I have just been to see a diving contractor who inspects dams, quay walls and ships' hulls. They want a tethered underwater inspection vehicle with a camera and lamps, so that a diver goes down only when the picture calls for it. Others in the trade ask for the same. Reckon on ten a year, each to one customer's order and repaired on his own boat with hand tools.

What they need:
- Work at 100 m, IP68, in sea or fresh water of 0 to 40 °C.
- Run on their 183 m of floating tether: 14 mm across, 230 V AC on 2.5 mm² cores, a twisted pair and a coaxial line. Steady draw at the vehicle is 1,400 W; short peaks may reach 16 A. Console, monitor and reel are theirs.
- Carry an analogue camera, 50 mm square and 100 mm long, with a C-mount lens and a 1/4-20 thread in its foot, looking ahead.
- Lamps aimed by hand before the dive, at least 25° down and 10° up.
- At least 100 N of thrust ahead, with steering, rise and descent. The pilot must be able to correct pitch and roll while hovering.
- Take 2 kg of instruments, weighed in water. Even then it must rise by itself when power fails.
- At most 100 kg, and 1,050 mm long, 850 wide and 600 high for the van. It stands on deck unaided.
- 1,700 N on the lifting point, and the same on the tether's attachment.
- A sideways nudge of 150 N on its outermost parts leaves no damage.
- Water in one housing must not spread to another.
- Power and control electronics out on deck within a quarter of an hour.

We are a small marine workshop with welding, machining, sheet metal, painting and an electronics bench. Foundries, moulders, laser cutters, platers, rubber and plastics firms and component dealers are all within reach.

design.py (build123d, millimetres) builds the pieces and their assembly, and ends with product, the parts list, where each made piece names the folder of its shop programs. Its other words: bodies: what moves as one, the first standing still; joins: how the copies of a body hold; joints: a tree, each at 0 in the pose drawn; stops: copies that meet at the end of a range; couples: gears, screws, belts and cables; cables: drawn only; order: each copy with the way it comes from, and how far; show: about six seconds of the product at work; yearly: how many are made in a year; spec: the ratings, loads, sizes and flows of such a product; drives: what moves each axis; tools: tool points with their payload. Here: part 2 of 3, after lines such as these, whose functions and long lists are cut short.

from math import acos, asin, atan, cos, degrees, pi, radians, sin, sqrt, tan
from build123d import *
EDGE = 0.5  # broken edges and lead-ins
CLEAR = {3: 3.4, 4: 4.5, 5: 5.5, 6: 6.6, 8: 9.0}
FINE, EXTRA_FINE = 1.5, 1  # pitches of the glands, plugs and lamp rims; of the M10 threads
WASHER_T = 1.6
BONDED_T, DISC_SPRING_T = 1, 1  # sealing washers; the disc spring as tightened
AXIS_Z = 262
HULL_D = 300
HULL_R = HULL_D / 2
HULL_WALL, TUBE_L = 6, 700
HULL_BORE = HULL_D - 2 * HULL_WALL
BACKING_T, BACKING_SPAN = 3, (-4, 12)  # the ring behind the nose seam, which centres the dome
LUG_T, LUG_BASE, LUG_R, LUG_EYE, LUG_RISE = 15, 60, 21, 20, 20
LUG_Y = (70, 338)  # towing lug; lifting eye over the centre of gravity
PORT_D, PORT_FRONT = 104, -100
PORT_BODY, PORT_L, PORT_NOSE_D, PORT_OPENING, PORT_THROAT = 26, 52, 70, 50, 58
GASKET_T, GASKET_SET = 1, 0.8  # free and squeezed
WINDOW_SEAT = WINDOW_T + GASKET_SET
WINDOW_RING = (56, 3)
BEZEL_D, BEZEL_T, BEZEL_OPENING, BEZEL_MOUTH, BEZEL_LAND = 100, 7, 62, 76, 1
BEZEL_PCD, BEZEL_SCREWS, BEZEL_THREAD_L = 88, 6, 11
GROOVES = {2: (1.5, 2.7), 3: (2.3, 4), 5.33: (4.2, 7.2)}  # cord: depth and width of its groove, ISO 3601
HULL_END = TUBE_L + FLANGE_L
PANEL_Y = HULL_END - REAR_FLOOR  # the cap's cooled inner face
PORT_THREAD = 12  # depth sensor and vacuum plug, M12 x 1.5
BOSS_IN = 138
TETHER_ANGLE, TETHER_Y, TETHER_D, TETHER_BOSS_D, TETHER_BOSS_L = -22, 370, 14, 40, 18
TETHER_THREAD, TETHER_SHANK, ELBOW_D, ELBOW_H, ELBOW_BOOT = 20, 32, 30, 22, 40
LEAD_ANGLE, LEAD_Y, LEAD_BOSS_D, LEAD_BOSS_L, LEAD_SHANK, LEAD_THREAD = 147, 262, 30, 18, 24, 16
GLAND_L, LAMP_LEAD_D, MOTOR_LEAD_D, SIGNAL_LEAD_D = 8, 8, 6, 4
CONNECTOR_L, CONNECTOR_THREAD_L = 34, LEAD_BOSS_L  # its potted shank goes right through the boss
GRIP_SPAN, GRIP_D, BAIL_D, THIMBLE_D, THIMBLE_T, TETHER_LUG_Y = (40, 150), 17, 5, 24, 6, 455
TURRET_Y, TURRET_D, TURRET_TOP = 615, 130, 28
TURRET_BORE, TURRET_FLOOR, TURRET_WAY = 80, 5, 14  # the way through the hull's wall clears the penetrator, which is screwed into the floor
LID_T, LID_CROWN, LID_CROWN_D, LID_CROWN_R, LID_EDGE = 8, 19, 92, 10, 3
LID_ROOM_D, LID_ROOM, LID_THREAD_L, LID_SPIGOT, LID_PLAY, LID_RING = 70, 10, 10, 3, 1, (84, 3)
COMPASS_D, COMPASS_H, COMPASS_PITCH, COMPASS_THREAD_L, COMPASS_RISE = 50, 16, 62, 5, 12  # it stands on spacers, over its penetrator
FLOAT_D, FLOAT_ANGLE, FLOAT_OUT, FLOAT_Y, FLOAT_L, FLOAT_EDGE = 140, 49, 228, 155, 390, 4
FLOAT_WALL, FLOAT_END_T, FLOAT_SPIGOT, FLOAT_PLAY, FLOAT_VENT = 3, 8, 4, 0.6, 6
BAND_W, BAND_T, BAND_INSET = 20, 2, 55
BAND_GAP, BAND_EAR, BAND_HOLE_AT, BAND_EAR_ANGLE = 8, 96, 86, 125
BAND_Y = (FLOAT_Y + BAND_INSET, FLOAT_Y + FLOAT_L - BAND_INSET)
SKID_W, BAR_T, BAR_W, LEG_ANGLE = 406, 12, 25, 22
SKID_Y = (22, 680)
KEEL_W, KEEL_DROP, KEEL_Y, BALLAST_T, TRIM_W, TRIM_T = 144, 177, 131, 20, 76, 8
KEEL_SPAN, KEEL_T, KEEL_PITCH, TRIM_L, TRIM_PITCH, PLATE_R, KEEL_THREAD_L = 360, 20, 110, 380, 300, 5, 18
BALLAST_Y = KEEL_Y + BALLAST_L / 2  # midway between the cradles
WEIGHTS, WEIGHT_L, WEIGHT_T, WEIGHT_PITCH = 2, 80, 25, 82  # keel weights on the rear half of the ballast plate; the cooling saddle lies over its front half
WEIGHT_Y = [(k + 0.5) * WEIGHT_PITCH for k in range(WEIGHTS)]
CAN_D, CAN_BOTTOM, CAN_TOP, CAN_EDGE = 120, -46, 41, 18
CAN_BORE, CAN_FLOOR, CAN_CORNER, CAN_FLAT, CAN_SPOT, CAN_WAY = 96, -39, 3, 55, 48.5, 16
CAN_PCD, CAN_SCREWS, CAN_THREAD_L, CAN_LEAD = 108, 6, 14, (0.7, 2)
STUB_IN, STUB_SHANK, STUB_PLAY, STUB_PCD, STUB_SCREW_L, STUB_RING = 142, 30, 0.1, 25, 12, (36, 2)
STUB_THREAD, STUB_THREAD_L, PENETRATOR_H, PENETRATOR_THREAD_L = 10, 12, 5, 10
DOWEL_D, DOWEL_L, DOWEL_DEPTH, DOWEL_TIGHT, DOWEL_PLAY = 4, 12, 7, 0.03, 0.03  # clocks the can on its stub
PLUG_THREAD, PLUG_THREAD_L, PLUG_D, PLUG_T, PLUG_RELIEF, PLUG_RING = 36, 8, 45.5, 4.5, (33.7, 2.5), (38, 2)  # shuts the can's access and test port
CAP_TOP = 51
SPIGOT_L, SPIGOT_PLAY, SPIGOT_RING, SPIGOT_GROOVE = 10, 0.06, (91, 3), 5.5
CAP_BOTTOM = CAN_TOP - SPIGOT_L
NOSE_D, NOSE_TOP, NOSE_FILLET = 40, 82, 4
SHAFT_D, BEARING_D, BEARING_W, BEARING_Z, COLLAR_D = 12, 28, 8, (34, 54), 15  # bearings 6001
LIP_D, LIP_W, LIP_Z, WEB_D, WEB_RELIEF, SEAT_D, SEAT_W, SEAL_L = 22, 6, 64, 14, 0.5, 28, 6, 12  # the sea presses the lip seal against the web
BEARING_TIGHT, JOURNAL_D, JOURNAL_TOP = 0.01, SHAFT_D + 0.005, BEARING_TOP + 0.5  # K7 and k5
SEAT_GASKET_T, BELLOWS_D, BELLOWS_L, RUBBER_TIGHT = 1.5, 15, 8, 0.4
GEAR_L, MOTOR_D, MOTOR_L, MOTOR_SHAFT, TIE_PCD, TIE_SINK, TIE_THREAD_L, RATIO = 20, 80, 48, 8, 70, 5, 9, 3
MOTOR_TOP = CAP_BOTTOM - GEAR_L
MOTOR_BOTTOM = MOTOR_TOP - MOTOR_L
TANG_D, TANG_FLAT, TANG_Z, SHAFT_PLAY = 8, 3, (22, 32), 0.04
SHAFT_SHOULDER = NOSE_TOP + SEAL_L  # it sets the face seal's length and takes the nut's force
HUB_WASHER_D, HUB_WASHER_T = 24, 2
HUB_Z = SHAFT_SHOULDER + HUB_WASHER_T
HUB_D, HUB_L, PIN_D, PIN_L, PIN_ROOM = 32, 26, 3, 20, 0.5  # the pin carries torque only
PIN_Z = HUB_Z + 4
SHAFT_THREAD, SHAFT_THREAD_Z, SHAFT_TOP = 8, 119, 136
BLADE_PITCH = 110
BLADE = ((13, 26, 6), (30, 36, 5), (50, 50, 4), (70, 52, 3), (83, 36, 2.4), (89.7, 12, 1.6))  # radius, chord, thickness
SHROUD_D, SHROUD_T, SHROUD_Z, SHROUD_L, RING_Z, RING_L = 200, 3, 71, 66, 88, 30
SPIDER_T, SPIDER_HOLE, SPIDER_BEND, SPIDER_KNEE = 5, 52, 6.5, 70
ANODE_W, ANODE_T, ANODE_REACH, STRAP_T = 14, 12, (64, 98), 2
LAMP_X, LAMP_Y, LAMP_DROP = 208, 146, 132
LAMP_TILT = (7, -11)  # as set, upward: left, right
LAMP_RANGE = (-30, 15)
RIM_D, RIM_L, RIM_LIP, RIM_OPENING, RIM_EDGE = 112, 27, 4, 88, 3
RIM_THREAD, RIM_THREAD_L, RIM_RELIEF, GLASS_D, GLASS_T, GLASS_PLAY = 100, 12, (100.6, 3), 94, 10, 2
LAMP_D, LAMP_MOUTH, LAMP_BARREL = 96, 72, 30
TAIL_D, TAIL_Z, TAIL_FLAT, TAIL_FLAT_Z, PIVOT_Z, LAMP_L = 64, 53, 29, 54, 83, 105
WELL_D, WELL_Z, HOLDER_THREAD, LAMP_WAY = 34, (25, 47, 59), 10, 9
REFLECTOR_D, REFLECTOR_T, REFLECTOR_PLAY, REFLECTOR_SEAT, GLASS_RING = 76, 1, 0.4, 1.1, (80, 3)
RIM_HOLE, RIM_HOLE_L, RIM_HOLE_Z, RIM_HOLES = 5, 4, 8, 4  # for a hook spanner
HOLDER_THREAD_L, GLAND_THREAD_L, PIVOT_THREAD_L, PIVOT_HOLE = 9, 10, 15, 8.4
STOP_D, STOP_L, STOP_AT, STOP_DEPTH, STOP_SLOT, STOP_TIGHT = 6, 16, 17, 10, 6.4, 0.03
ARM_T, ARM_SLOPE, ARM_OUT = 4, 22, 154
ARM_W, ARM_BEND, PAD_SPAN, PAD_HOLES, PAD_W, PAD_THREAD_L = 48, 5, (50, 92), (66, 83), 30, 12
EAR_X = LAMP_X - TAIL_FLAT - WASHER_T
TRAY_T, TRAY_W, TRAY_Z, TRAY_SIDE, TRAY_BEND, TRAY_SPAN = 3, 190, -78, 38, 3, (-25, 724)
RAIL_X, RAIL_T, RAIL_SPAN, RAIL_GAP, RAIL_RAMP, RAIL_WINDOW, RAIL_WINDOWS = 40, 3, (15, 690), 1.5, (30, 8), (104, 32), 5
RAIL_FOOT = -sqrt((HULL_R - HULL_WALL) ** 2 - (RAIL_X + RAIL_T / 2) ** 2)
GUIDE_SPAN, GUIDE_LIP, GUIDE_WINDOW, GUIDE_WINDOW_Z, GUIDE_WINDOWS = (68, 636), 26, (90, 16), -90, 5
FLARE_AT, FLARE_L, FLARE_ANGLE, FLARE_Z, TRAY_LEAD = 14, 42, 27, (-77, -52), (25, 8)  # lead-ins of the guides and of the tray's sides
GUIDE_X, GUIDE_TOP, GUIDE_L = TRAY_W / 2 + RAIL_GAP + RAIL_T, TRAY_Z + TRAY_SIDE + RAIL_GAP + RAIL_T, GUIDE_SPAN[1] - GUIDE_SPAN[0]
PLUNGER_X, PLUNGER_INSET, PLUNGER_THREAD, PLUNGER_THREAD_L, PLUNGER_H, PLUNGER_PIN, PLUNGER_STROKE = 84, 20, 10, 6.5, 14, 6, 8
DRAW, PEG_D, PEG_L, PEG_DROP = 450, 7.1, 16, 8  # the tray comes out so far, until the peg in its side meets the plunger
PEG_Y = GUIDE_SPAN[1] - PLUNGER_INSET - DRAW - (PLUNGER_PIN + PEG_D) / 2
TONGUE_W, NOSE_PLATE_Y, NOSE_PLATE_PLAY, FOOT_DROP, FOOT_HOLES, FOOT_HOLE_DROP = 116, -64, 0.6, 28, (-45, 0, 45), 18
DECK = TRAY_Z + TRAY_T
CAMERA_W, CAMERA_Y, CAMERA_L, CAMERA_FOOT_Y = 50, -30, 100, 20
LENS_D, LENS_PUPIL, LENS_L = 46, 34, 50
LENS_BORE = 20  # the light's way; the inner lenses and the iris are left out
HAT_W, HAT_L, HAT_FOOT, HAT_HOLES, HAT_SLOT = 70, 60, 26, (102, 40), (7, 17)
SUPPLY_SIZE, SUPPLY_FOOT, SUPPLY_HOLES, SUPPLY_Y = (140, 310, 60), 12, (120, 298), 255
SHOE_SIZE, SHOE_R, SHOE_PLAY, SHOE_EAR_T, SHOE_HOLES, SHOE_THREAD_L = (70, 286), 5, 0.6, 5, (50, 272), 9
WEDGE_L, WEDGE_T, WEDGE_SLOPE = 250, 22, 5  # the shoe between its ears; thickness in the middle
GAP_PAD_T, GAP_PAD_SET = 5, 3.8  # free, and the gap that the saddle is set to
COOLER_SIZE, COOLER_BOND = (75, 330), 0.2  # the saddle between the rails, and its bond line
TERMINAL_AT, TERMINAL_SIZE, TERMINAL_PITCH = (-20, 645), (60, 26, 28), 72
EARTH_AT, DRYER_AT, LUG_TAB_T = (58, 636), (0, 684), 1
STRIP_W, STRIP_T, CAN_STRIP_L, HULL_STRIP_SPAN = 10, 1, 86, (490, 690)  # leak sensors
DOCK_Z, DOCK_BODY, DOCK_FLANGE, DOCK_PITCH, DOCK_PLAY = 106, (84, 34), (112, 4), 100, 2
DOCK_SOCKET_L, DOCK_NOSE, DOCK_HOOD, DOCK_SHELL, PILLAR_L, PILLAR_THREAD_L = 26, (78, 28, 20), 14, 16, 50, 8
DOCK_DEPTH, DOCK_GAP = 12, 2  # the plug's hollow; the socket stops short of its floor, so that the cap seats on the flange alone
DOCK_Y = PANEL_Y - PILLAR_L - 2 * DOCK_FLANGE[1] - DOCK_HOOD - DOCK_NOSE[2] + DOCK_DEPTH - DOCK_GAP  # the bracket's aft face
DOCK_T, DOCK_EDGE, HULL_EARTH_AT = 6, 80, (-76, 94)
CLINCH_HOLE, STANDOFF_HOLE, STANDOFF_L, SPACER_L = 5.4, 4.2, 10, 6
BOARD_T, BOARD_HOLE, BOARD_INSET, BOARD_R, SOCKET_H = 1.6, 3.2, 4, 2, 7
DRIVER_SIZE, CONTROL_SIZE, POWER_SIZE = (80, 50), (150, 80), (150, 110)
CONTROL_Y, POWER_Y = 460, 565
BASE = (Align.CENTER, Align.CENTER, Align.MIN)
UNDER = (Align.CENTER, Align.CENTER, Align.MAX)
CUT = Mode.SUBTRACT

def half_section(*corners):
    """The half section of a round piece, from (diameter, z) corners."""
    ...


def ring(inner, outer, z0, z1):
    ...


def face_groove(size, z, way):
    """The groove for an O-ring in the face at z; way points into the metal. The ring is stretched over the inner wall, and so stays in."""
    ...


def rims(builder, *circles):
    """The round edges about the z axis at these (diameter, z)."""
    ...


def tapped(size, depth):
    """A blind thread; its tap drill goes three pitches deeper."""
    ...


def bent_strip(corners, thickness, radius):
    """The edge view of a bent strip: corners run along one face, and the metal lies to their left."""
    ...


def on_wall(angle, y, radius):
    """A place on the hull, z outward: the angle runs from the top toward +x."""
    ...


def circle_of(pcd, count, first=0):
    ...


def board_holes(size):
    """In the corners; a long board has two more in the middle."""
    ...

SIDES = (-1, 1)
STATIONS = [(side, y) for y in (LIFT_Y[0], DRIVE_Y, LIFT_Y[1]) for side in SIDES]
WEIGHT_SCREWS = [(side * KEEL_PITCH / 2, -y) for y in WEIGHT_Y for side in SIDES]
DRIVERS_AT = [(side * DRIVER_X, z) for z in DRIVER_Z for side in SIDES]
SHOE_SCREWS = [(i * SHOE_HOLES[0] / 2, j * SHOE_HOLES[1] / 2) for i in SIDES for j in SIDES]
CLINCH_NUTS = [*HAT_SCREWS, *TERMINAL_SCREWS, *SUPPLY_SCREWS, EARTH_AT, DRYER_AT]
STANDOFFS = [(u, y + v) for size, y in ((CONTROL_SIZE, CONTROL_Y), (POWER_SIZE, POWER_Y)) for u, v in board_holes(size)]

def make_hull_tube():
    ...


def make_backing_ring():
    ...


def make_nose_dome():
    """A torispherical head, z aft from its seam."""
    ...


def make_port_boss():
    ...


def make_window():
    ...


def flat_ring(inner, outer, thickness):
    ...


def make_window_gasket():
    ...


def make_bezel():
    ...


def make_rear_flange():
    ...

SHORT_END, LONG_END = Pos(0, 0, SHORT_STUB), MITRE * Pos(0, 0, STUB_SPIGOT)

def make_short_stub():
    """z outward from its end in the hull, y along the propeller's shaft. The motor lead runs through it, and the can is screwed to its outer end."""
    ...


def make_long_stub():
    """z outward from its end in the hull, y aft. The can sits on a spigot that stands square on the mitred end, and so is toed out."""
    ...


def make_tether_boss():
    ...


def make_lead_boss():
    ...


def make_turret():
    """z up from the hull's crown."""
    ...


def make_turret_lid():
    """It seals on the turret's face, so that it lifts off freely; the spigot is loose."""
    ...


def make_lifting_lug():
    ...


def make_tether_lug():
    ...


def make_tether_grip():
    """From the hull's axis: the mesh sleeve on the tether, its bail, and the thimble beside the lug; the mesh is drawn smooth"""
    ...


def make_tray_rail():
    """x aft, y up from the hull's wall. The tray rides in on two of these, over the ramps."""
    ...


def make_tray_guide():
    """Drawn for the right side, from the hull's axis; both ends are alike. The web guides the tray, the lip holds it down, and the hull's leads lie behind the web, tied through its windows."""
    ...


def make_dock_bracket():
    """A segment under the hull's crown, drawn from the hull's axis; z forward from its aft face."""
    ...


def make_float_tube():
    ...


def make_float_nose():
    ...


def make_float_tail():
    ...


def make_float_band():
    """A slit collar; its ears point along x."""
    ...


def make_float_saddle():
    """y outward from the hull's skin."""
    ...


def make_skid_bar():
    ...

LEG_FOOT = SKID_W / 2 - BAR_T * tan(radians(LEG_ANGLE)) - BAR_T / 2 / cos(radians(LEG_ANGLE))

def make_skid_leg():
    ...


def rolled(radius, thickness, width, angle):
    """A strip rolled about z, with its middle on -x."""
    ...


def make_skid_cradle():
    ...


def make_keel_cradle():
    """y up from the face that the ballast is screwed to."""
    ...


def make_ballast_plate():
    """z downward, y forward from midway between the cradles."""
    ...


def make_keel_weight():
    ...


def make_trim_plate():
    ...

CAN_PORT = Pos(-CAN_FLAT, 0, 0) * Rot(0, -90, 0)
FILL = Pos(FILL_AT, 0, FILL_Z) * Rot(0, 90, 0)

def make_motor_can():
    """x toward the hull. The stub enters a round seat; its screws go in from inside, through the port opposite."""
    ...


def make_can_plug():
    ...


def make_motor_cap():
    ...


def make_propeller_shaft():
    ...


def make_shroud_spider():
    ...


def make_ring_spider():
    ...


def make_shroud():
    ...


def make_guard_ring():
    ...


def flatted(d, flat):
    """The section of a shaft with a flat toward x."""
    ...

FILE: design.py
def make_motor_stator():
    with BuildPart() as stator:
        revolve(ring(MOTOR_SHAFT + 0.1, MOTOR_D, MOTOR_BOTTOM, MOTOR_TOP), Axis.Z)
        revolve(ring(0, 57, MOTOR_BOTTOM + 5, MOTOR_TOP - 5), Axis.Z, mode=CUT)
        revolve(ring(30, 40, MOTOR_TOP, MOTOR_TOP + 1.5), Axis.Z)  # pilot
        chamfer(rims(stator, (MOTOR_D, MOTOR_BOTTOM), (MOTOR_D, MOTOR_TOP), (40, MOTOR_TOP + 1.5)), EDGE)
        with Locations((-MOTOR_D / 2, 0, 0)):
            Box(10, 14, 12)  # socket of the lead, on the side away from the stub
        with Locations(Pos(0, 0, MOTOR_BOTTOM) * Rot(180, 0, 0)), PolarLocations(TIE_PCD / 2, 4, 45):
            CounterBoreHole(CLEAR[4] / 2, 3.8, TIE_SINK)
    return stator.part


def make_motor_rotor():
    with BuildPart() as rotor:
        revolve(ring(0, MOTOR_SHAFT, MOTOR_BOTTOM + 1, MOTOR_TOP + 1), Axis.Z)
        revolve(ring(0, 22, MOTOR_BOTTOM + 5.2, MOTOR_BOTTOM + 14), Axis.Z)  # commutator
        revolve(ring(0, 56, MOTOR_BOTTOM + 14, MOTOR_TOP - 7), Axis.Z)  # armature
        revolve(ring(0, 14, MOTOR_TOP - 7, MOTOR_TOP - 5.2), Axis.Z)
        extrude(Plane.XY.offset(MOTOR_TOP + 1) * flatted(MOTOR_SHAFT - SHAFT_PLAY, TANG_FLAT), 8)
    return rotor.part


def make_gearhead_housing():
    pilot = BEARING_D - BEARING_TIGHT - SHAFT_PLAY
    with BuildPart() as housing:
        revolve(ring(18.1, MOTOR_D, MOTOR_TOP, CAP_BOTTOM), Axis.Z)
        revolve(ring(0, 58, MOTOR_TOP + 2, CAP_BOTTOM - 3), Axis.Z, mode=CUT)  # ring gear
        revolve(ring(0, 40.05, MOTOR_TOP, MOTOR_TOP + 2), Axis.Z, mode=CUT)
        revolve(ring(21, pilot, CAP_BOTTOM, BEARING_Z[0] - 0.2), Axis.Z)  # pilot; it shuts the bearings in
        chamfer(rims(housing, (MOTOR_D, MOTOR_TOP), (MOTOR_D, CAP_BOTTOM), (pilot, BEARING_Z[0] - 0.2)), EDGE)
        with PolarLocations(TIE_PCD / 2, 4, 45):
            Hole(CLEAR[4] / 2, CAP_BOTTOM)
    return housing.part


def make_gearhead_sun():
    with BuildPart() as sun:
        revolve(ring(0, 28, MOTOR_TOP + 2.2, TANG_Z[0] - 1), Axis.Z)
        extrude(flatted(MOTOR_SHAFT, TANG_FLAT + 0.02), CAP_BOTTOM, mode=CUT)
    return sun.part


def make_gearhead_carrier():
    with BuildPart() as carrier:
        revolve(ring(0, 56, TANG_Z[0], CAP_BOTTOM - 3.2), Axis.Z)
        revolve(ring(0, 18, TANG_Z[0], CAP_BOTTOM), Axis.Z)
        with Locations((0, 0, TANG_Z[0])), PolarLocations(21.5, 3):
            Cylinder(7, TANG_Z[0] - MOTOR_TOP - 2.2, align=UNDER)  # planets
        extrude(flatted(TANG_D, TANG_FLAT + 0.02), CAP_BOTTOM, mode=CUT)
    return carrier.part


def make_bearing_inner_ring():
    return flat_ring(SHAFT_D, 17.1, BEARING_W)


def make_bearing_outer_ring():
    with BuildPart() as outer:
        revolve(ring(17.7, BEARING_D, 0, BEARING_W), Axis.Z)
        chamfer(rims(outer, (BEARING_D, 0), (BEARING_D, BEARING_W)), 0.3)
    return outer.part


def make_lip_seal():
    with BuildPart() as seal:
        revolve(half_section((13, 0), (LIP_D, 0), (LIP_D, LIP_W), (19, LIP_W), (19, 2), (16, 2), (15, 5), (13.5, 5), (SHAFT_D - RUBBER_TIGHT, 3.5)), Axis.Z)
    return seal.part


def make_face_seal_gasket():
    with BuildPart() as gasket:
        revolve(ring(SHAFT_D + 3, SEAT_D + 2 * RUBBER_TIGHT, 0, SEAT_W - 1), Axis.Z)
        revolve(ring(0, SEAT_D - 2 * SEAT_GASKET_T - RUBBER_TIGHT, SEAT_GASKET_T, SEAT_W), Axis.Z, mode=CUT)
    return gasket.part


def make_face_seal_seat():
    return flat_ring(SHAFT_D + 1, SEAT_D - 2 * SEAT_GASKET_T, SEAT_W - SEAT_GASKET_T)


def make_face_seal_head():
    """The carbon ring in its spring cage; the washer on the shaft's shoulder presses it on the seat."""
    with BuildPart() as head:
        revolve(half_section((SHAFT_D + 1, 0), (19, 0), (19, 2), (24, 2), (24, 5), (21, 5), (21, 9), (24, 9), (24, SEAL_L), (SHAFT_D + 1, SEAL_L)), Axis.Z)
        revolve(ring(0, BELLOWS_D - RUBBER_TIGHT, SEAL_L - BELLOWS_L, SEAL_L), Axis.Z, mode=CUT)
    return head.part


def make_face_seal_bellows():
    return flat_ring(SHAFT_D - SHAFT_PLAY - RUBBER_TIGHT, BELLOWS_D, BELLOWS_L)


def propeller(hand):
    """Three blades of constant pitch, 180 across; a slot in the hub takes the drive pin."""
    with BuildPart() as blade:
        for radius, chord, thickness in BLADE:
            with BuildSketch(Plane.YZ.offset(radius).rotated((hand * degrees(atan(BLADE_PITCH / (2 * pi * radius))), 0, 0))):
                with BuildLine():
                    Spline((-chord / 2, 0.3), (0, thickness / 2), (chord / 2, 0.3))
                    Line((chord / 2, 0.3), (chord / 2, -0.3))
                    Spline((chord / 2, -0.3), (0, -thickness / 2), (-chord / 2, -0.3))
                    Line((-chord / 2, -0.3), (-chord / 2, 0.3))
                make_face()
        loft()
    with BuildPart() as piece:
        revolve(ring(SHAFT_THREAD, HUB_D, 0, HUB_L), Axis.Z)
        fillet(rims(piece, (HUB_D, HUB_L)), 2)
        with Locations((0, 0, HUB_L / 2)), PolarLocations(0, 3):
            add(blade.part)
        Box(PIN_L + 1, PIN_D + 0.1, PIN_Z - HUB_Z + PIN_D / 2 + PIN_ROOM, align=BASE, mode=CUT)
    return piece.part


def make_right_hand_propeller():
    return propeller(1)


def make_left_hand_propeller():
    return propeller(-1)


def make_anode():
    """A zinc block cast on a strap; x outward from its screw."""
    near, far = (r - CAN_PCD / 2 for r in ANODE_REACH)
    with BuildPart() as anode:
        with Locations((near, 0, STRAP_T)):
            Box(far - near, ANODE_W, ANODE_T, align=(Align.MIN, Align.CENTER, Align.MAX))
        fillet(anode.edges().filter_by(Axis.X), 2)
        with BuildSketch():
            with Locations((near / 2, 0)):
                SlotCenterToCenter(near, 10)
            Circle(CLEAR[5] / 2, mode=CUT)
        extrude(amount=STRAP_T)
    return anode.part


# ---------------------------------------------------------------- lamps

def make_lamp_body():
    """x toward the arm."""
    with BuildPart() as body:
        revolve(half_section((0, 0), (LAMP_D, 0), (LAMP_D, LAMP_BARREL), (TAIL_D, TAIL_Z), (TAIL_D, LAMP_L), (0, LAMP_L)), Axis.Z)
        revolve(ring(0, RIM_THREAD, 0, RIM_THREAD_L), Axis.Z)  # M100 x 1.5
        revolve(half_section((0, 0), (LAMP_MOUTH, 0), (LAMP_MOUTH, WELL_Z[0]), (WELL_D, WELL_Z[1]), (WELL_D, WELL_Z[2]), (0, WELL_Z[2])), Axis.Z, mode=CUT)
        revolve(ring(0, REFLECTOR_D + REFLECTOR_PLAY, 0, REFLECTOR_SEAT), Axis.Z, mode=CUT)
        chamfer(rims(body, (RIM_THREAD, 0), (RIM_THREAD, RIM_THREAD_L), (TAIL_D, LAMP_L)), 2 * EDGE)
        revolve(face_groove(GLASS_RING, 0, 1), Axis.Z, mode=CUT)
        Hole(LAMP_WAY / 2)
        with Locations((0, 0, WELL_Z[2])):
            Hole(HOLDER_THREAD / 2, HOLDER_THREAD_L)
        with Locations((0, 0, LAMP_L)):
            Hole(LEAD_THREAD / 2, GLAND_THREAD_L)
            Hole((LEAD_THREAD - FINE) / 2, GLAND_THREAD_L + 4)
        with Locations(Plane.YZ.offset(TAIL_FLAT)):
            with Locations((0, TAIL_FLAT_Z)):
                Box(TAIL_D, LAMP_L, TAIL_D, align=(Align.CENTER, Align.MIN, Align.MIN), mode=CUT)
            with Locations((0, PIVOT_Z)):
                tapped(8, PIVOT_THREAD_L)
            with Locations((0, PIVOT_Z - STOP_AT)):
                Hole((STOP_D - STOP_TIGHT) / 2, STOP_DEPTH)
    return body.part


RIM_HOLES_AT = [at * Pos(0, 0, RIM_HOLE_Z) * Rot(0, 90, 0) for at in circle_of(RIM_D, RIM_HOLES, 45)]


def make_lamp_rim():
    """z aft from its front."""
    thread = RIM_L - RIM_THREAD_L
    with BuildPart() as rim:
        revolve(ring(RIM_OPENING, RIM_D, 0, RIM_L), Axis.Z)
        revolve(ring(0, GLASS_D + GLASS_PLAY, RIM_LIP, RIM_L), Axis.Z, mode=CUT)
        revolve(ring(0, RIM_THREAD, thread, RIM_L), Axis.Z, mode=CUT)  # M100 x 1.5
        revolve(ring(0, RIM_RELIEF[0], thread - RIM_RELIEF[1], thread), Axis.Z, mode=CUT)
        fillet(rims(rim, (RIM_D, 0)), RIM_EDGE)
        chamfer(rims(rim, (RIM_OPENING, 0)), RIM_LIP / 2)
        chamfer(rims(rim, (RIM_D, RIM_L)), 2 * EDGE)
        with Locations(*RIM_HOLES_AT):
            Hole(RIM_HOLE / 2, RIM_HOLE_L)
    return rim.part


def make_lamp_gasket():
    return flat_ring(RIM_OPENING, GLASS_D + 1, GASKET_T)


def make_lamp_glass():
    with BuildPart() as glass:
        Cylinder(GLASS_D / 2, GLASS_T, align=BASE)
        chamfer(glass.edges().filter_by(GeomType.CIRCLE), EDGE)
    return glass.part


def make_reflector():
    mouth, neck, deep = LAMP_MOUTH / 2 - 0.5, 10, 36
    with BuildPart() as reflector:
        with BuildSketch(Plane.XZ):
            with BuildLine():
                Polyline((mouth - REFLECTOR_T, 0), (REFLECTOR_D / 2, 0), (REFLECTOR_D / 2, REFLECTOR_T), (mouth, REFLECTOR_T))
                RadiusArc((mouth, REFLECTOR_T), (neck, deep + REFLECTOR_T), -50)
                Line((neck, deep + REFLECTOR_T), (neck, deep))
                RadiusArc((neck, deep), (mouth - REFLECTOR_T, 0), 49)
            make_face()
        revolve(axis=Axis.Z)
    return reflector.part


HOLDER_L, BULB_PINS = 14, 6.35  # GY6.35


def make_bulb_holder():
    with BuildPart() as holder:
        Cylinder(9, HOLDER_L, align=UNDER)
        Cylinder(HOLDER_THREAD / 2, 7, align=BASE)
        with Locations((0, 0, -HOLDER_L)), GridLocations(BULB_PINS, 1, 2, 1):
            Hole(0.6, 8)
    return holder.part


def make_bulb():
    with BuildPart() as bulb:
        Cylinder(6, 32, align=UNDER)
        fillet(rims(bulb, (12, -32)), 5)
        with GridLocations(BULB_PINS, 1, 2, 1):
            Cylinder(0.6, 7.5, align=BASE)
    return bulb.part


def on_arm(along, out=ARM_OUT):
    """A point (x, z) from the hull's axis, in the plane of the right lamp arm."""
    a = radians(ARM_SLOPE)
    return along * cos(a) + out * sin(a), along * sin(a) - out * cos(a)


ARM_KNEE = (EAR_X - ARM_OUT * sin(radians(ARM_SLOPE))) / cos(radians(ARM_SLOPE))
ARM_CORNERS = [(EAR_X, -LAMP_DROP), on_arm(ARM_KNEE), on_arm(PAD_SPAN[0])]


def stop_slots():
    """Both arcs for the stop pin, so that one arm serves both sides; about the pivot, y up."""
    with BuildSketch() as slots:
        with BuildLine(mode=Mode.PRIVATE) as path:
            spare = degrees((STOP_SLOT - STOP_D) / 2 / STOP_AT)
            CenterArc((0, 0), STOP_AT, LAMP_RANGE[0] + spare, LAMP_RANGE[1] - LAMP_RANGE[0] - 2 * spare)
        SlotArc(path.edge(), STOP_SLOT)
        mirror(about=Plane.YZ)
    return slots.sketch


def make_lamp_arm():
    """Drawn for the right side, from the hull's axis."""
    pivot = Plane.YZ.offset(EAR_X).shift_origin((EAR_X, 0, -LAMP_DROP))
    with BuildPart() as arm:
        extrude(Plane.XZ * bent_strip(ARM_CORNERS, ARM_T, ARM_BEND), ARM_W / 2, both=True)
        with Locations(pivot):
            Cylinder(ARM_W / 2, ARM_T, align=UNDER)
            Hole(PIVOT_HOLE / 2, ARM_T)
        extrude(pivot * stop_slots(), ARM_T, both=True, mode=CUT)
        with Locations(*[on_wall(180 - ARM_SLOPE, 0, ARM_OUT) * Pos(-s, 0, 0) for s in PAD_HOLES]):
            Hole(CLEAR[6] / 2, ARM_T)
    return arm.part


def make_lamp_pad():
    """A wedge between the hull and the arm: x along the arm, y from the arm's face toward the hull."""
    with BuildPart() as pad:
        with BuildSketch():
            with Locations((PAD_SPAN[0], 0)):
                Rectangle(PAD_SPAN[1] - PAD_SPAN[0], PAD_SPAN[1], align=Align.MIN)
            with Locations((0, ARM_OUT)):
                Circle(HULL_R, mode=CUT)
        extrude(amount=PAD_W / 2, both=True)
        with Locations(*[Pos(s, 0, 0) * Rot(90, 0, 0) for s in PAD_HOLES]):
            tapped(6, PAD_THREAD_L)
    return pad.part


# ---------------------------------------------------------------- tray, boards and what they carry

TRAY_SECTION = [(-TRAY_W / 2, TRAY_SIDE), (-TRAY_W / 2, 0), (TRAY_W / 2, 0), (TRAY_W / 2, TRAY_SIDE)]
TRAY_SPINE = [(NOSE_PLATE_Y, -TRAY_Z), (NOSE_PLATE_Y, 0), (PANEL_Y - TRAY_T, 0), (PANEL_Y - TRAY_T, -FOOT_DROP)]
DECK_HOLES = [(CLINCH_NUTS, CLINCH_HOLE), (STANDOFFS, STANDOFF_HOLE)]
PEG = Pos(TRAY_W / 2, PEG_Y, TRAY_SIDE - PEG_DROP) * Rot(0, -90, 0)
HAT_H = -CAMERA_W / 2 - DECK
HAT_HALF = [(HAT_W / 2 - TRAY_T, HAT_H - TRAY_T), (HAT_W / 2 - TRAY_T, 0), (HAT_W / 2 + HAT_FOOT, 0)]
HAT_SECTION = [(-x, z) for x, z in reversed(HAT_HALF)] + HAT_HALF
SHOE_WINDOW = (SHOE_SIZE[0] + SHOE_PLAY, SHOE_SIZE[1] + SHOE_PLAY, SHOE_R)


def make_tray():
    """z up from its underside. The nose rides on the port boss; the foot is screwed to the rear cap."""
    nose = Plane.XZ.shift_origin((0, 0, -TRAY_Z)).offset(-NOSE_PLATE_Y)
    with BuildPart() as tray:
        channel = bent_strip(TRAY_SECTION, TRAY_T, TRAY_BEND)
        extrude(Plane.XZ.offset(-TRAY_SPAN[0]) * channel, TRAY_SPAN[1] - TRAY_SPAN[0], dir=(0, 1, 0))
        spine = bent_strip(TRAY_SPINE, TRAY_T, TRAY_BEND)
        extrude(Plane.YZ * spine, TONGUE_W / 2, both=True)
        with Locations(nose):
            Cylinder(TONGUE_W / 2, TRAY_T, align=UNDER)
            Hole((PORT_NOSE_D + NOSE_PLATE_PLAY) / 2, TRAY_T)
        with Locations(*[Pos(x, PANEL_Y, -FOOT_HOLE_DROP) * Rot(90, 0, 0) for x in FOOT_HOLES]):
            Hole(CLEAR[6] / 2, TRAY_T)
        for places, d in DECK_HOLES:
            with Locations(*places):
                Hole(d / 2, TRAY_T)
        with Locations(PEG):
            Hole(PEG_D / 2, TRAY_T)
        with BuildSketch(), Locations((0, SUPPLY_Y)):
            RectangleRounded(*SHOE_WINDOW)
        extrude(amount=TRAY_T, mode=CUT)
        with BuildSketch(Plane.YZ):
            Polygon((TRAY_SPAN[0], TRAY_SIDE - TRAY_LEAD[1]), (TRAY_SPAN[0] + TRAY_LEAD[0], TRAY_SIDE), (TRAY_SPAN[0], TRAY_SIDE), align=None)
        extrude(amount=TRAY_W, both=True, mode=CUT)
    return tray.part


def make_camera_bracket():
    with BuildPart() as hat:
        section = bent_strip(HAT_SECTION, TRAY_T, TRAY_BEND)
        extrude(Plane.XZ * section, HAT_L / 2, both=True)
        with GridLocations(*HAT_HOLES, 2, 2):
            Hole(CLEAR[4] / 2, TRAY_T)
        with BuildSketch():
            SlotOverall(HAT_SLOT[1], HAT_SLOT[0], rotation=90)
        extrude(amount=HAT_H, mode=CUT)
    return hat.part


def board(size):
    with BuildPart() as piece:
        with BuildSketch():
            RectangleRounded(*size, BOARD_R)
            with Locations(*board_holes(size)):
                Circle(BOARD_HOLE / 2, mode=CUT)
        extrude(amount=BOARD_T)
    return piece.part


def make_driver_board():
    return board(DRIVER_SIZE)


def make_control_board():
    return board(CONTROL_SIZE)


def make_power_board():
    return board(POWER_SIZE)


def make_camera():
    """z forward from its C-mount, y up; a 1/4-20 thread in its foot."""
    with BuildPart() as camera:
        Box(CAMERA_W, CAMERA_W, CAMERA_L, align=UNDER)
        fillet(camera.edges().filter_by(Axis.Z), 4)
        Hole(25.4 / 2, 6)
        with Locations(Pos(0, -CAMERA_W / 2, CAMERA_Y - CAMERA_FOOT_Y) * Rot(90, 0, 0)):
            Hole(6.35 / 2, 9)
        with Locations((0, 0, -CAMERA_L)):
            Cylinder(6, 10, align=UNDER)  # socket
    return camera.part


def make_lens_barrel():
    with BuildPart() as barrel:
        revolve(half_section((LENS_BORE, -4), (25.4, -4), (25.4, 0), (38, 0), (38, 12), (LENS_D, 16), (LENS_D, LENS_L), (LENS_PUPIL - 2, LENS_L), (LENS_PUPIL - 2, LENS_L - 3.6),
                             (LENS_PUPIL, LENS_L - 4), (LENS_PUPIL, LENS_L - 8), (LENS_BORE, LENS_L - 8)), Axis.Z)
        chamfer(rims(barrel, (LENS_D, LENS_L)), EDGE)
    return barrel.part


def make_lens_glass():
    with BuildPart() as glass:
        with BuildSketch(Plane.XZ):
            with BuildLine():
                Polyline((0, 7), (0, 0), (LENS_PUPIL / 2, 0), (LENS_PUPIL / 2, 4))
                TangentArc((0, 7), (LENS_PUPIL / 2, 4), tangent=(1, 0))
            make_face()
        revolve(axis=Axis.Z)
    return glass.part


FOOT_T = 3  # the screw feet of the units on the tray


def make_power_supply():
    """Closed and without a fan; its base plate gives the heat to the cooling shoe. The covered terminals are on top, at the rear."""
    width, length, height = SUPPLY_SIZE
    with BuildPart() as supply:
        Box(width, length - 2 * SUPPLY_FOOT, height, align=BASE)
        fillet(supply.edges().filter_by(Axis.Y).group_by(Axis.Z)[-1], 3)
        with BuildSketch():
            RectangleRounded(width, length, 3)
            with GridLocations(*SUPPLY_HOLES, 2, 2):
                Circle(CLEAR[4] / 2, mode=CUT)
        extrude(amount=FOOT_T)
        with Locations(*SHOE_SCREWS):
            Cylinder(4 / 2, SHOE_THREAD_L, align=BASE, mode=CUT)
    return supply.part


SOLE = Pos(0, 0, -WEDGE_T) * Rot(-WEDGE_SLOPE, 0, 0)
RAMP = SOLE * Pos(0, 0, -GAP_PAD_SET)
COOLER_R = HULL_BORE / 2 - COOLER_BOND


def make_cooling_shoe():
    """z up and y aft from the middle of the supply's base plate, which it is screwed to over thermal paste. The window in the tray locates it."""
    with BuildPart() as shoe:
        Box(SHOE_SIZE[0], WEDGE_L, 2 * WEDGE_T, align=UNDER)
        split(bisect_by=Plane(SOLE), keep=Keep.TOP)
        with BuildSketch():
            RectangleRounded(*SHOE_SIZE, SHOE_R)
        extrude(amount=-SHOE_EAR_T)
        with Locations(*SHOE_SCREWS):
            Hole(CLEAR[4] / 2, SHOE_EAR_T)
    return shoe.part


def make_gap_pad():
    """Its sticky side lies on the shoe; its film side slides on the saddle."""
    with BuildPart() as pad:
        Box(SHOE_SIZE[0], WEDGE_L, GAP_PAD_T, align=UNDER)
    return pad.part

def make_cooling_saddle():
    """Drawn from the shoe's origin. Its round back lies in the hull's bore."""
    with BuildPart() as saddle:
        with BuildSketch(Plane.XZ), Locations((0, -DECK)):
            Circle(COOLER_R)
            Rectangle(COOLER_SIZE[0], HULL_D, mode=Mode.INTERSECT)
        extrude(amount=COOLER_SIZE[1] / 2, both=True)
        split(bisect_by=Plane(RAMP), keep=Keep.BOTTOM)
        chamfer(saddle.faces().sort_by(Axis.Z)[-1].edges(), EDGE)
    return saddle.part


def dock_flange():
    with BuildSketch() as flange:
        RectangleRounded(DOCK_FLANGE[0], DOCK_BODY[1], 4)
        with GridLocations(DOCK_PITCH, 1, 2, 1):
            Circle(CLEAR[4] / 2, mode=CUT)
    return flange.sketch


def make_dock_socket():
    """z aft from the bracket; contacts, guide bushes and the floating mount are left out"""
    with BuildPart() as socket:
        extrude(dock_flange(), DOCK_FLANGE[1])
        Box(*DOCK_BODY, DOCK_SOCKET_L, align=UNDER)
        with Locations((0, 0, DOCK_FLANGE[1])):
            Box(*DOCK_NOSE, align=BASE)
        chamfer(socket.faces().sort_by(Axis.Z)[-1].edges(), 2)
    return socket.part


def make_dock_plug():
    """z forward from its pillars; the leads leave the shell downward."""
    with BuildPart() as plug:
        extrude(dock_flange(), DOCK_FLANGE[1])
        Box(*DOCK_BODY, DOCK_SHELL, align=UNDER)
        Box(*DOCK_BODY, DOCK_FLANGE[1] + DOCK_HOOD, align=BASE)
        with Locations((0, 0, DOCK_FLANGE[1] + DOCK_HOOD - DOCK_DEPTH)):
            Box(DOCK_NOSE[0] + 0.2, DOCK_NOSE[1] + 0.2, DOCK_HOOD, align=BASE, mode=CUT)
    return plug.part


def make_pillar():
    with BuildPart() as pillar:
        extrude(**hexagon(7, 0, PILLAR_L))
        Cylinder(4 / 2, PILLAR_THREAD_L, align=UNDER)
        with Locations((0, 0, PILLAR_L)):
            Hole(4 / 2, PILLAR_THREAD_L + 2)
    return pillar.part


def make_terminal_block():
    with BuildPart() as block:
        Box(*TERMINAL_SIZE, align=BASE)
        fillet(block.edges().filter_by(Axis.X).group_by(Axis.Z)[-1], 3)
        with BuildSketch():
            SlotCenterToCenter(TERMINAL_PITCH, 11)
            with GridLocations(TERMINAL_PITCH, 1, 2, 1):
                Circle(CLEAR[4] / 2, mode=CUT)
        extrude(amount=FOOT_T)
    return block.part


def make_earth_lug():
    with BuildPart() as lug:
        with BuildSketch():
            with Locations((0, 5)):
                SlotCenterToCenter(10, 8, rotation=90)
            Circle(CLEAR[4] / 2, mode=CUT)
        extrude(amount=LUG_TAB_T)
        with Locations((0, 12, 0)):
            Box(6, 10, 6, align=BASE)
    return lug.part


def make_leak_probe():
    """Stuck along the bilge."""
    return rolled(HULL_BORE / 2 - STRIP_T, STRIP_T, HULL_STRIP_SPAN[1] - HULL_STRIP_SPAN[0], degrees(2 * STRIP_W / HULL_BORE))


def make_can_probe():
    """Stuck across the can's floor; in a drive thruster one end is lowest."""
    with BuildPart() as probe:
        Box(STRIP_W, CAN_STRIP_L, STRIP_T, align=BASE)
    return probe.part


def make_desiccant_tin():
    with BuildPart() as tin:
        Cylinder(20, 16, align=BASE)
        fillet(rims(tin, (40, 16)), 2)
        with Locations((0, 0, 16)):
            CounterBoreHole(CLEAR[4] / 2, 5, 16 - FOOT_T)
    return tin.part


def make_compass():
    with BuildPart() as compass:
        Cylinder(COMPASS_D / 2, COMPASS_H, align=BASE)
        fillet(rims(compass, (COMPASS_D, COMPASS_H)), 3)
        with BuildSketch():
            SlotCenterToCenter(COMPASS_PITCH, 9)
            with GridLocations(COMPASS_PITCH, 1, 2, 1):
                Circle(CLEAR[3] / 2, mode=CUT)
        extrude(amount=4)
    return compass.part


def hexagon(flats, z0, z1):
    with BuildSketch(Plane.XY.offset(z0)) as section:
        RegularPolygon(flats / 2, 6, major_radius=False)
    return dict(to_extrude=section.sketch, amount=z1 - z0)


SENSOR_L = 44


def make_depth_sensor():
    with BuildPart() as sensor:
        Cylinder(PORT_THREAD / 2, 12, align=UNDER)
        extrude(**hexagon(19, 0, 8))
        Cylinder(9, SENSOR_L, align=BASE)
    return sensor.part


def make_vacuum_plug():
    with BuildPart() as plug:
        Cylinder(PORT_THREAD / 2, 12, align=UNDER)
        Cylinder(9, 2, align=BASE)
        extrude(**hexagon(17, 2, 8))
    return plug.part


def make_tether_elbow():
    """A bulkhead socket with its right-angle plug; the tether leaves the boot along y."""
    with BuildPart() as elbow:
        Cylinder(ELBOW_D / 2, ELBOW_H, align=BASE)
        fillet(rims(elbow, (ELBOW_D, ELBOW_H)), 5)
        Cylinder(TETHER_THREAD / 2, TETHER_BOSS_L - 2, align=UNDER)
        with Locations(Pos(0, 0, ELBOW_H / 2) * Rot(-90, 0, 0)):
            Cone(10, 8, ELBOW_BOOT, align=BASE)
    return elbow.part


def make_lamp_connector():
    """A bulkhead socket with its plug and locking sleeve; no water passes along the cores."""
    with BuildPart() as connector:
        revolve(half_section((0, -CONNECTOR_THREAD_L), (LEAD_THREAD, -CONNECTOR_THREAD_L), (LEAD_THREAD, 7), (21, 7), (21, 22), (15, 24), (11, CONNECTOR_L), (0, CONNECTOR_L)), Axis.Z)
        extrude(**hexagon(22, 0, 6))
    return connector.part


def penetrator(lead):
    """The lead's cores are potted in it, so that a flooded can or turret doesn't flood the hull."""
    with BuildPart() as piece:
        extrude(**hexagon(13, 0, PENETRATOR_H))
        Cylinder(STUB_THREAD / 2, PENETRATOR_THREAD_L, align=UNDER)
        Hole(lead / 2)
    return piece.part


def make_stub_penetrator():
    return penetrator(MOTOR_LEAD_D)


def make_compass_penetrator():
    return penetrator(SIGNAL_LEAD_D)


# ---------------------------------------------------------------- standard parts

HEADS = {3: (5.5, 2.5), 4: (7, 3), 5: (8.5, 4), 6: (10, 5), 6.35: (9.5, 4.76), 8: (13, 6)}  # head and key of a cap screw


def cap_screw(size, length):
    head, key = HEADS[size]
    with BuildPart() as screw:
        revolve(half_section((0, -length), (size, -length), (size, 0), (head, 0), (head, size), (0, size)), Axis.Z)
        chamfer(rims(screw, (head, size), (size, -length)), size / 10)
        extrude(**hexagon(key, 0.45 * size, size), mode=CUT)
    return screw.part


def hexagon_bolt(size, length):
    flats, height = {6: (10, 4)}[size]
    with BuildPart() as bolt:
        Cylinder(size / 2, length, align=UNDER)
        chamfer(rims(bolt, (size, -length)), size / 10)
        extrude(**hexagon(flats, 0, height))
    return bolt.part


def countersunk_screw(size, length):
    with BuildPart() as screw:
        revolve(half_section((0, -length), (size, -length), (size, -0.62 * size), (2.24 * size, 0), (0, 0)), Axis.Z)
        extrude(**hexagon(0.625 * size, -0.44 * size, 0), mode=CUT)
    return screw.part


def lock_nut(size):
    flats, body, height = {6: (10, 5.2, 7), 8: (13, 6.8, 9.2)}[size]
    with BuildPart() as nut:
        extrude(**hexagon(flats, 0, body))
        revolve(half_section((0, body), (0.94 * flats, body), (0.8 * flats, height), (0, height)), Axis.Z)
        Hole(size / 2)
    return nut.part


def o_ring(bore, cord):
    with BuildPart() as seal:
        Torus((bore + cord) / 2, cord / 2)
    return seal.part


def dowel(d, length):
    with BuildPart() as pin:
        Cylinder(d / 2, length, align=BASE)
        chamfer(pin.edges().filter_by(GeomType.CIRCLE), d / 10)
    return pin.part


def make_lamp_gland():
    thread, flats, dome, height, bore = LEAD_THREAD, 19, 21.3, 25, LAMP_LEAD_D
    neck = 0.8 * flats
    with BuildPart() as piece:
        revolve(half_section((0, -GLAND_L), (thread, -GLAND_L), (thread, 0), (neck, 0), (neck, 5.5), (dome, 5.5), (dome, height - 5), (neck, height), (0, height)), Axis.Z)
        extrude(**hexagon(flats, 0, 3.5))
        Hole(bore / 2)
    return piece.part


def make_clinch_nut():
    with BuildPart() as nut:
        revolve(half_section((4, -0.9), (CLINCH_HOLE, -0.9), (CLINCH_HOLE, 0), (7.9, 0), (7.9, 2), (4, 2)), Axis.Z)
    return nut.part


# ---------------------------------------------------------------- places

HULL = Pos(0, 0, AXIS_Z)
AFT, FORE, FLIP = Rot(-90, 0, 0), Rot(90, 0, 0), Rot(180, 0, 0)


def up(z):
    return Pos(0, 0, z)


def along(y):
    return Pos(0, y, AXIS_Z)


def on_deck(x, y, z=0):
    return Pos(x, y, AXIS_Z + DECK + z)


THRUSTERS = ["front left", "front right", "drive left", "drive right", "rear left", "rear right"]
LIFTS, DRIVES = (0, 1, 4, 5), (2, 3)
RIGHT_HANDED, LEFT_HANDED = (0, 2, 5), (1, 3, 4)
BLADE_ANGLES = (20, 50, 70, 65, 80, 10)
STUBS = [HULL * on_wall(90 * side, y, STUB_IN) * Rot(0, 0, 0 if k in DRIVES else 90 * side) for k, (side, y) in enumerate(STATIONS)]
STUB_ENDS = [at * (LONG_END if k in DRIVES else SHORT_END) for k, at in enumerate(STUBS)]
PODS = [at * Plane((0, 0, CAN_FLAT), (0, 0, -1), (0, 1, 0)).location for at in STUB_ENDS]
SHAFTS = [pod * Rot(0, 0, angle) for pod, angle in zip(PODS, BLADE_ANGLES)]
STUB_SCREWS = [at * up(CAN_FLAT - CAN_SPOT) * hole for at in STUB_ENDS for hole in circle_of(STUB_PCD, 4, 45)]
SPIDERS = [pod if k in DRIVES else Pos(pod.position) for k, pod in enumerate(PODS)]
ANODE_SCREWS = {2: 1, 3: 4}  # the lowest cap screw of each drive thruster
CAP_SCREWS = [[pod * up(CAP_TOP + SPIDER_T) * at for at in circle_of(CAN_PCD, CAN_SCREWS, 30)] for pod in PODS]
PORT = along(PORT_FRONT) * AFT
PANEL = along(PANEL_Y) * FORE
REAR = along(HULL_END) * FORE
TURRET = HULL * on_wall(0, TURRET_Y, HULL_R)
ELBOW = HULL * on_wall(TETHER_ANGLE, TETHER_Y, BOSS_IN + TETHER_BOSS_L)
DOCK = along(DOCK_Y) * FORE
DOCK_SOCKET, DOCK_PLUG = DOCK * Pos(0, DOCK_Z) * FLIP, PANEL * Pos(0, DOCK_Z, PILLAR_L)
HULL_EARTH = DOCK * Pos(*HULL_EARTH_AT) * FLIP
GUIDES = [along(sum(GUIDE_SPAN) / 2) * Rot(0, 0, 90 - 90 * side) for side in SIDES]
PLUNGER = HULL * Pos(PLUNGER_X, GUIDE_SPAN[1] - PLUNGER_INSET, GUIDE_TOP)
GRIP_BOLT = HULL * Pos(0, TETHER_LUG_Y, HULL_R + LUG_RISE) * Rot(0, 90, 0)
LEAD_BOSSES = [HULL * on_wall(side * LEAD_ANGLE, LEAD_Y, BOSS_IN) for side in SIDES]
FLOATS = [Pos((HULL * on_wall(side * FLOAT_ANGLE, 0, FLOAT_OUT)).position) for side in SIDES]
BANDS = [at * Pos(0, y, 0) * Rot(0, side * BAND_EAR_ANGLE - 90, 0) * FORE for side, at in zip(SIDES, FLOATS) for y in BAND_Y]
BAND_SCREWS = [band * Pos(BAND_HOLE_AT, 0, 0) * Rot(-90 * side, 0, 0) for band, side in zip(BANDS, (-1, -1, 1, 1))]
ARMS = [along(LAMP_Y) * Rot(0, 0, 90 - 90 * side) for side in SIDES]
PIVOTS = [Pos(side * LAMP_X, LAMP_Y, AXIS_Z - LAMP_DROP) for side in SIDES]
LAMPS = [pivot * Rot(-tilt, 0, 0) * AFT * Rot(0, 0, 90 + 90 * side) * up(-PIVOT_Z) for side, pivot, tilt in zip(SIDES, PIVOTS, LAMP_TILT)]
LAMP_FLATS = [lamp * Pos(TAIL_FLAT, 0, PIVOT_Z) * Rot(0, 90, 0) for lamp in LAMPS]
ARM_SCREWS = [arm * on_wall(180 - ARM_SLOPE, 0, ARM_OUT + ARM_T) * Pos(-s, 0, 0) for arm in ARMS for s in PAD_HOLES]
BALLAST = Pos(0, BALLAST_Y, AXIS_Z - KEEL_DROP) * FLIP
DRIVERS = [PANEL * Pos(x, z, SPACER_L) for x, z in DRIVERS_AT]
CONTROL, POWER = (on_deck(0, y, STANDOFF_L - TRAY_T) for y in (CONTROL_Y, POWER_Y))
CAMERA = along(CAMERA_Y) * FORE
BASE_PLATE = on_deck(0, SUPPLY_Y)
RIM_Z = -(GLASS_T + GASKET_SET + RIM_LIP)

if __name__ == "__main__":
    short_stub, long_stub, lug, saddle, band = make_short_stub(), make_long_stub(), make_lifting_lug(), make_float_saddle(), make_float_band()
    can, cap, shaft, shroud_spider, shroud = make_motor_can(), make_motor_cap(), make_propeller_shaft(), make_shroud_spider(), make_shroud()
    stator, rotor, gearhead, sun, carrier = make_motor_stator(), make_motor_rotor(), make_gearhead_housing(), make_gearhead_sun(), make_gearhead_carrier()
    inner_ring, outer_ring, right_hand, left_hand = make_bearing_inner_ring(), make_bearing_outer_ring(), make_right_hand_propeller(), make_left_hand_propeller()
    m3x8, m3x14, m4x10, m4x70, m5x16, m5x25 = cap_screw(3, 8), cap_screw(3, 14), cap_screw(4, 10), cap_screw(4, 70), cap_screw(5, 16), cap_screw(5, 25)
    m6x12, m6x25, m8x20, m8x35, flange_bolt = cap_screw(6, 12), cap_screw(6, 25), cap_screw(8, 20), countersunk_screw(8, 35), hexagon_bolt(6, 35)
    plug, hub_washer = make_can_plug(), flat_ring(8.4, HUB_WASHER_D, HUB_WASHER_T)
    m8_washer, spacer, lamp_body, driver = flat_ring(8.4, 16, WASHER_T), flat_ring(3.2, 6, SPACER_L), make_lamp_body(), make_driver_board()
    assembly = Compound(children=[
        HULL * make_hull_tube(),  # Hull tube-1
        HULL * AFT * make_nose_dome(),  # Nose dome-1
        along(BACKING_SPAN[0]) * AFT * make_backing_ring(),  # Backing ring-1
        PORT * make_port_boss(),  # Port boss-1
        along(TUBE_L) * AFT * make_rear_flange(),  # Rear flange-1
        *[HULL * Pos(side * RAIL_X - RAIL_T / 2, RAIL_SPAN[0], RAIL_FOOT) * Plane.YZ.location * make_tray_rail() for side in SIDES],  # Tray rail
        *[at * make_tray_guide() for at in GUIDES],  # Tray guide
        DOCK * make_dock_bracket(),  # Dock bracket-1
        *[STUBS[k] * short_stub for k in LIFTS],  # Short stub
        *[STUBS[k] * long_stub for k in DRIVES],  # Long stub
        ELBOW * up(-TETHER_BOSS_L) * make_tether_boss(),  # Tether boss-1
        *[at * make_lead_boss() for at in LEAD_BOSSES],  # Lead boss
        TURRET * make_turret(),  # Turret-1
        *[HULL * on_wall(0, y, HULL_R) * Plane.YZ.location * up(-LUG_T / 2) * lug for y in LUG_Y],  # Lifting lug
        HULL * on_wall(0, TETHER_LUG_Y, HULL_R) * Plane.YZ.location * up(-LUG_T / 2) * make_tether_lug(),  # Tether lug-1
        *[HULL * on_wall(side * FLOAT_ANGLE, y, HULL_R) * FORE * saddle for side in SIDES for y in BAND_Y],  # Float saddle
        *[at * band for at in BANDS],  # Float band
        *[at * Rot(0, -ARM_SLOPE, 0) * up(-ARM_OUT) * FORE * make_lamp_pad() for at in ARMS],  # Lamp pad
        *[Pos(0, BALLAST_Y + side * KEEL_SPAN / 2, AXIS_Z - KEEL_DROP) * FORE * make_keel_cradle() for side in SIDES],  # Keel cradle
        *[along(y + BAR_W / 2) * FORE * Rot(0, 0, 90) * make_skid_cradle() for y in SKID_Y],  # Skid cradle
        *[Pos(0, y, 0) * Rot(0, 0, 90 - 90 * side) * Pos(LEG_FOOT, 0, BAR_T) * Rot(0, -LEG_ANGLE, 0) * make_skid_leg() for y in SKID_Y for side in SIDES],  # Skid leg
        *[Pos(0, y, 0) * make_skid_bar() for y in SKID_Y],  # Skid bar
        *[at * Pos(0, FLOAT_Y + FLOAT_END_T, 0) * AFT * make_float_tube() for at in FLOATS],  # Float tube
        *[at * Pos(0, FLOAT_Y + FLOAT_END_T, 0) * FORE * make_float_nose() for at in FLOATS],  # Float nose
        *[at * Pos(0, FLOAT_Y + FLOAT_L - FLOAT_END_T, 0) * AFT * make_float_tail() for at in FLOATS],  # Float tail
        *[at * Pos(0, FLOAT_Y + FLOAT_L, 0) * AFT * flat_ring(6.1, 10, BONDED_T) for at in FLOATS],  # Float bonded washer
        *[at * Pos(0, FLOAT_Y + FLOAT_L + BONDED_T, 0) * AFT * m6x12 for at in FLOATS],  # Float sealing screw
        *[at * up(BAND_GAP / 2 + BAND_T) * m6x25 for at in BAND_SCREWS],  # Band screw
        *[at * FLIP * up(BAND_GAP / 2 + BAND_T) * lock_nut(6) for at in BAND_SCREWS],  # Band nut
        BALLAST * make_ballast_plate(),  # Ballast plate-1
        BALLAST * up(BALLAST_T) * make_trim_plate(),  # Trim plate-1
        *[BALLAST * Pos(i * KEEL_PITCH / 2, j * KEEL_SPAN / 2, BALLAST_T) * m8x35 for i in SIDES for j in SIDES],  # Ballast screw
        *[BALLAST * Pos(0, -y, -WEIGHT_T) * make_keel_weight() for y in WEIGHT_Y],  # Keel weight
        *[BALLAST * Pos(*at, BALLAST_T) * m8x35 for at in WEIGHT_SCREWS],  # Weight screw
        *[BALLAST * Pos(0, j * TRIM_PITCH / 2, BALLAST_T + TRIM_T) * countersunk_screw(8, 20) for j in SIDES],  # Trim screw
        PORT * up(WINDOW_SEAT + GROOVES[3][0] - 1.5) * o_ring(*WINDOW_RING),  # Window O-ring-1
        PORT * up(GASKET_SET) * make_window(),  # Window-1
        PORT * make_window_gasket(),  # Window gasket-1
        PORT * FLIP * make_bezel(),  # Bezel-1
        *[PORT * FLIP * up(BEZEL_T) * at * countersunk_screw(4, 16) for at in circle_of(BEZEL_PCD, BEZEL_SCREWS)],  # Bezel screw
        TURRET * up(TURRET_FLOOR + COMPASS_RISE) * make_compass(),  # Compass-1
        *[TURRET * up(TURRET_FLOOR) * at * flat_ring(3.2, 6, COMPASS_RISE) for at in circle_of(COMPASS_PITCH, 2)],  # Compass spacer
        *[TURRET * up(TURRET_FLOOR + COMPASS_RISE + 4) * at * cap_screw(3, 20) for at in circle_of(COMPASS_PITCH, 2)],  # Compass screw
        TURRET * up(TURRET_TOP) * make_turret_lid(),  # Turret lid-1
        TURRET * up(TURRET_TOP + GROOVES[3][0] - 1.5) * o_ring(*LID_RING),  # Lid O-ring-1
        *[TURRET * up(TURRET_TOP + LID_T) * at * m5x16 for at in circle_of(CAN_PCD, CAN_SCREWS)],  # Lid screw
        ELBOW * make_tether_elbow(),  # Tether penetrator-1
        HULL * make_tether_grip(),  # Tether grip-1
        GRIP_BOLT * up(LUG_T / 2 + THIMBLE_T) * cap_screw(8, 35),  # Grip screw-1
        GRIP_BOLT * FLIP * up(LUG_T / 2) * m8_washer,  # Grip washer-1
        GRIP_BOLT * FLIP * up(LUG_T / 2 + WASHER_T) * lock_nut(8),  # Grip nut-1
        *[at * up(LEAD_BOSS_L) * make_lamp_connector() for at in LEAD_BOSSES],  # Lamp connector
        TURRET * up(TURRET_FLOOR) * make_compass_penetrator(),  # Compass penetrator-1
        *[pod * can for pod in PODS],  # Motor can
        *[at * up(1 - GROOVES[2][0]) * o_ring(*STUB_RING) for at in STUB_ENDS],  # Stub O-ring
        *[at * Pos(0, STUB_PCD / 2, -DOWEL_DEPTH) * dowel(DOWEL_D, DOWEL_L) for at in STUB_ENDS],  # Stub dowel
        *[at * m5x16 for at in STUB_SCREWS],  # Stub screw, thread lock
        *[at * make_stub_penetrator() for at in STUB_ENDS],  # Stub penetrator
        *[pod * up(CAN_FLOOR) * make_can_probe() for pod in PODS],  # Can probe
        *[pod * CAN_PORT * up(1 - GROOVES[2][0]) * o_ring(*PLUG_RING) for pod in PODS],  # Plug O-ring
        *[pod * CAN_PORT * plug for pod in PODS],  # Can plug
        *[pod * cap for pod in PODS],  # Motor cap
        *[pod * up(CAN_TOP - SPIGOT_GROOVE) * o_ring(*SPIGOT_RING) for pod in PODS],  # Cap O-ring
        *[pod * stator for pod in PODS],  # Motor stator
        *[pod * rotor for pod in PODS],  # Motor rotor
        *[pod * gearhead for pod in PODS],  # Gearhead housing
        *[pod * sun for pod in PODS],  # Gearhead sun
        *[at * carrier for at in SHAFTS],  # Gearhead carrier
        *[pod * up(MOTOR_BOTTOM + TIE_SINK) * FLIP * at * m4x70 for pod in PODS for at in circle_of(TIE_PCD, 4, 45)],  # Tie screw, thread lock
        *[at * shaft for at in SHAFTS],  # Propeller shaft
        *[pod * up(z) * inner_ring for pod in PODS for z in BEARING_Z],  # Bearing inner ring
        *[pod * up(z) * outer_ring for pod in PODS for z in BEARING_Z],  # Bearing outer ring
        *[pod * up(LIP_Z) * make_lip_seal() for pod in PODS],  # Lip seal
        *[pod * FILL * flat_ring(4.1, 7, BONDED_T) for pod in PODS],  # Oil bonded washer
        *[pod * FILL * up(BONDED_T) * cap_screw(4, 8) for pod in PODS],  # Oil screw
        *[pod * up(NOSE_TOP - SEAT_W) * make_face_seal_gasket() for pod in PODS],  # Face seal gasket
        *[pod * up(NOSE_TOP - SEAT_W + SEAT_GASKET_T) * make_face_seal_seat() for pod in PODS],  # Face seal seat
        *[pod * up(NOSE_TOP) * make_face_seal_head() for pod in PODS],  # Face seal head
        *[pod * up(SHAFT_SHOULDER - BELLOWS_L) * make_face_seal_bellows() for pod in PODS],  # Face seal bellows
        *[at * Pos(-PIN_L / 2, 0, PIN_Z) * Rot(0, 90, 0) * dowel(PIN_D, PIN_L) for at in SHAFTS],  # Drive pin
        *[SHAFTS[k] * up(HUB_Z) * right_hand for k in RIGHT_HANDED],  # Right hand propeller
        *[SHAFTS[k] * up(HUB_Z) * left_hand for k in LEFT_HANDED],  # Left hand propeller
        *[at * up(z) * hub_washer for at in SHAFTS for z in (SHAFT_SHOULDER, HUB_Z + HUB_L)],  # Propeller washer
        *[at * up(HUB_Z + HUB_L + HUB_WASHER_T) * lock_nut(8) for at in SHAFTS],  # Propeller nut
        *[SPIDERS[k] * up(CAP_TOP) * shroud_spider for k in LIFTS],  # Shroud spider
        *[SPIDERS[k] * up(SHROUD_Z) * Rot(0, 0, 90) * shroud for k in LIFTS],  # Shroud
        *[SPIDERS[k] * up(CAP_TOP) * make_ring_spider() for k in DRIVES],  # Ring spider
        *[SPIDERS[k] * up(RING_Z) * make_guard_ring() for k in DRIVES],  # Guard ring
        *[CAP_SCREWS[k][n] * make_anode() for k, n in ANODE_SCREWS.items()],  # Anode
        *[at * up(STRAP_T * (ANODE_SCREWS.get(k) == n)) * m5x25 for k in range(6) for n, at in enumerate(CAP_SCREWS[k])],  # Cap screw, thread lock
        *[at * make_lamp_arm() for at in ARMS],  # Lamp arm
        *[at * cap_screw(6, 14) for at in ARM_SCREWS],  # Arm screw
        *[at * lamp_body for at in LAMPS],  # Lamp body
        *[at * up(WELL_Z[2]) * make_bulb_holder() for at in LAMPS],  # Bulb holder
        *[at * up(WELL_Z[2] - HOLDER_L) * make_bulb() for at in LAMPS],  # Bulb
        *[at * up(REFLECTOR_SEAT - REFLECTOR_T) * make_reflector() for at in LAMPS],  # Reflector
        *[at * up(GROOVES[3][0] - 1.5) * o_ring(*GLASS_RING) for at in LAMPS],  # Glass O-ring
        *[at * up(-GLASS_T) * make_lamp_glass() for at in LAMPS],  # Lamp glass
        *[at * up(RIM_Z + RIM_LIP) * make_lamp_gasket() for at in LAMPS],  # Lamp gasket
        *[at * up(RIM_Z) * make_lamp_rim() for at in LAMPS],  # Lamp rim
        *[at * up(LAMP_L) * make_lamp_gland() for at in LAMPS],  # Lamp gland
        *[at * Pos(STOP_AT, 0, -STOP_DEPTH) * dowel(STOP_D, STOP_L) for at in LAMP_FLATS],  # Stop pin
        *[at * m8_washer for at in LAMP_FLATS],  # Friction washer
        *[at * up(WASHER_T + ARM_T) * m8_washer for at in LAMP_FLATS],  # Pivot washer
        *[at * up(2 * WASHER_T + ARM_T) * flat_ring(8.2, 16, DISC_SPRING_T) for at in LAMP_FLATS],  # Disc spring
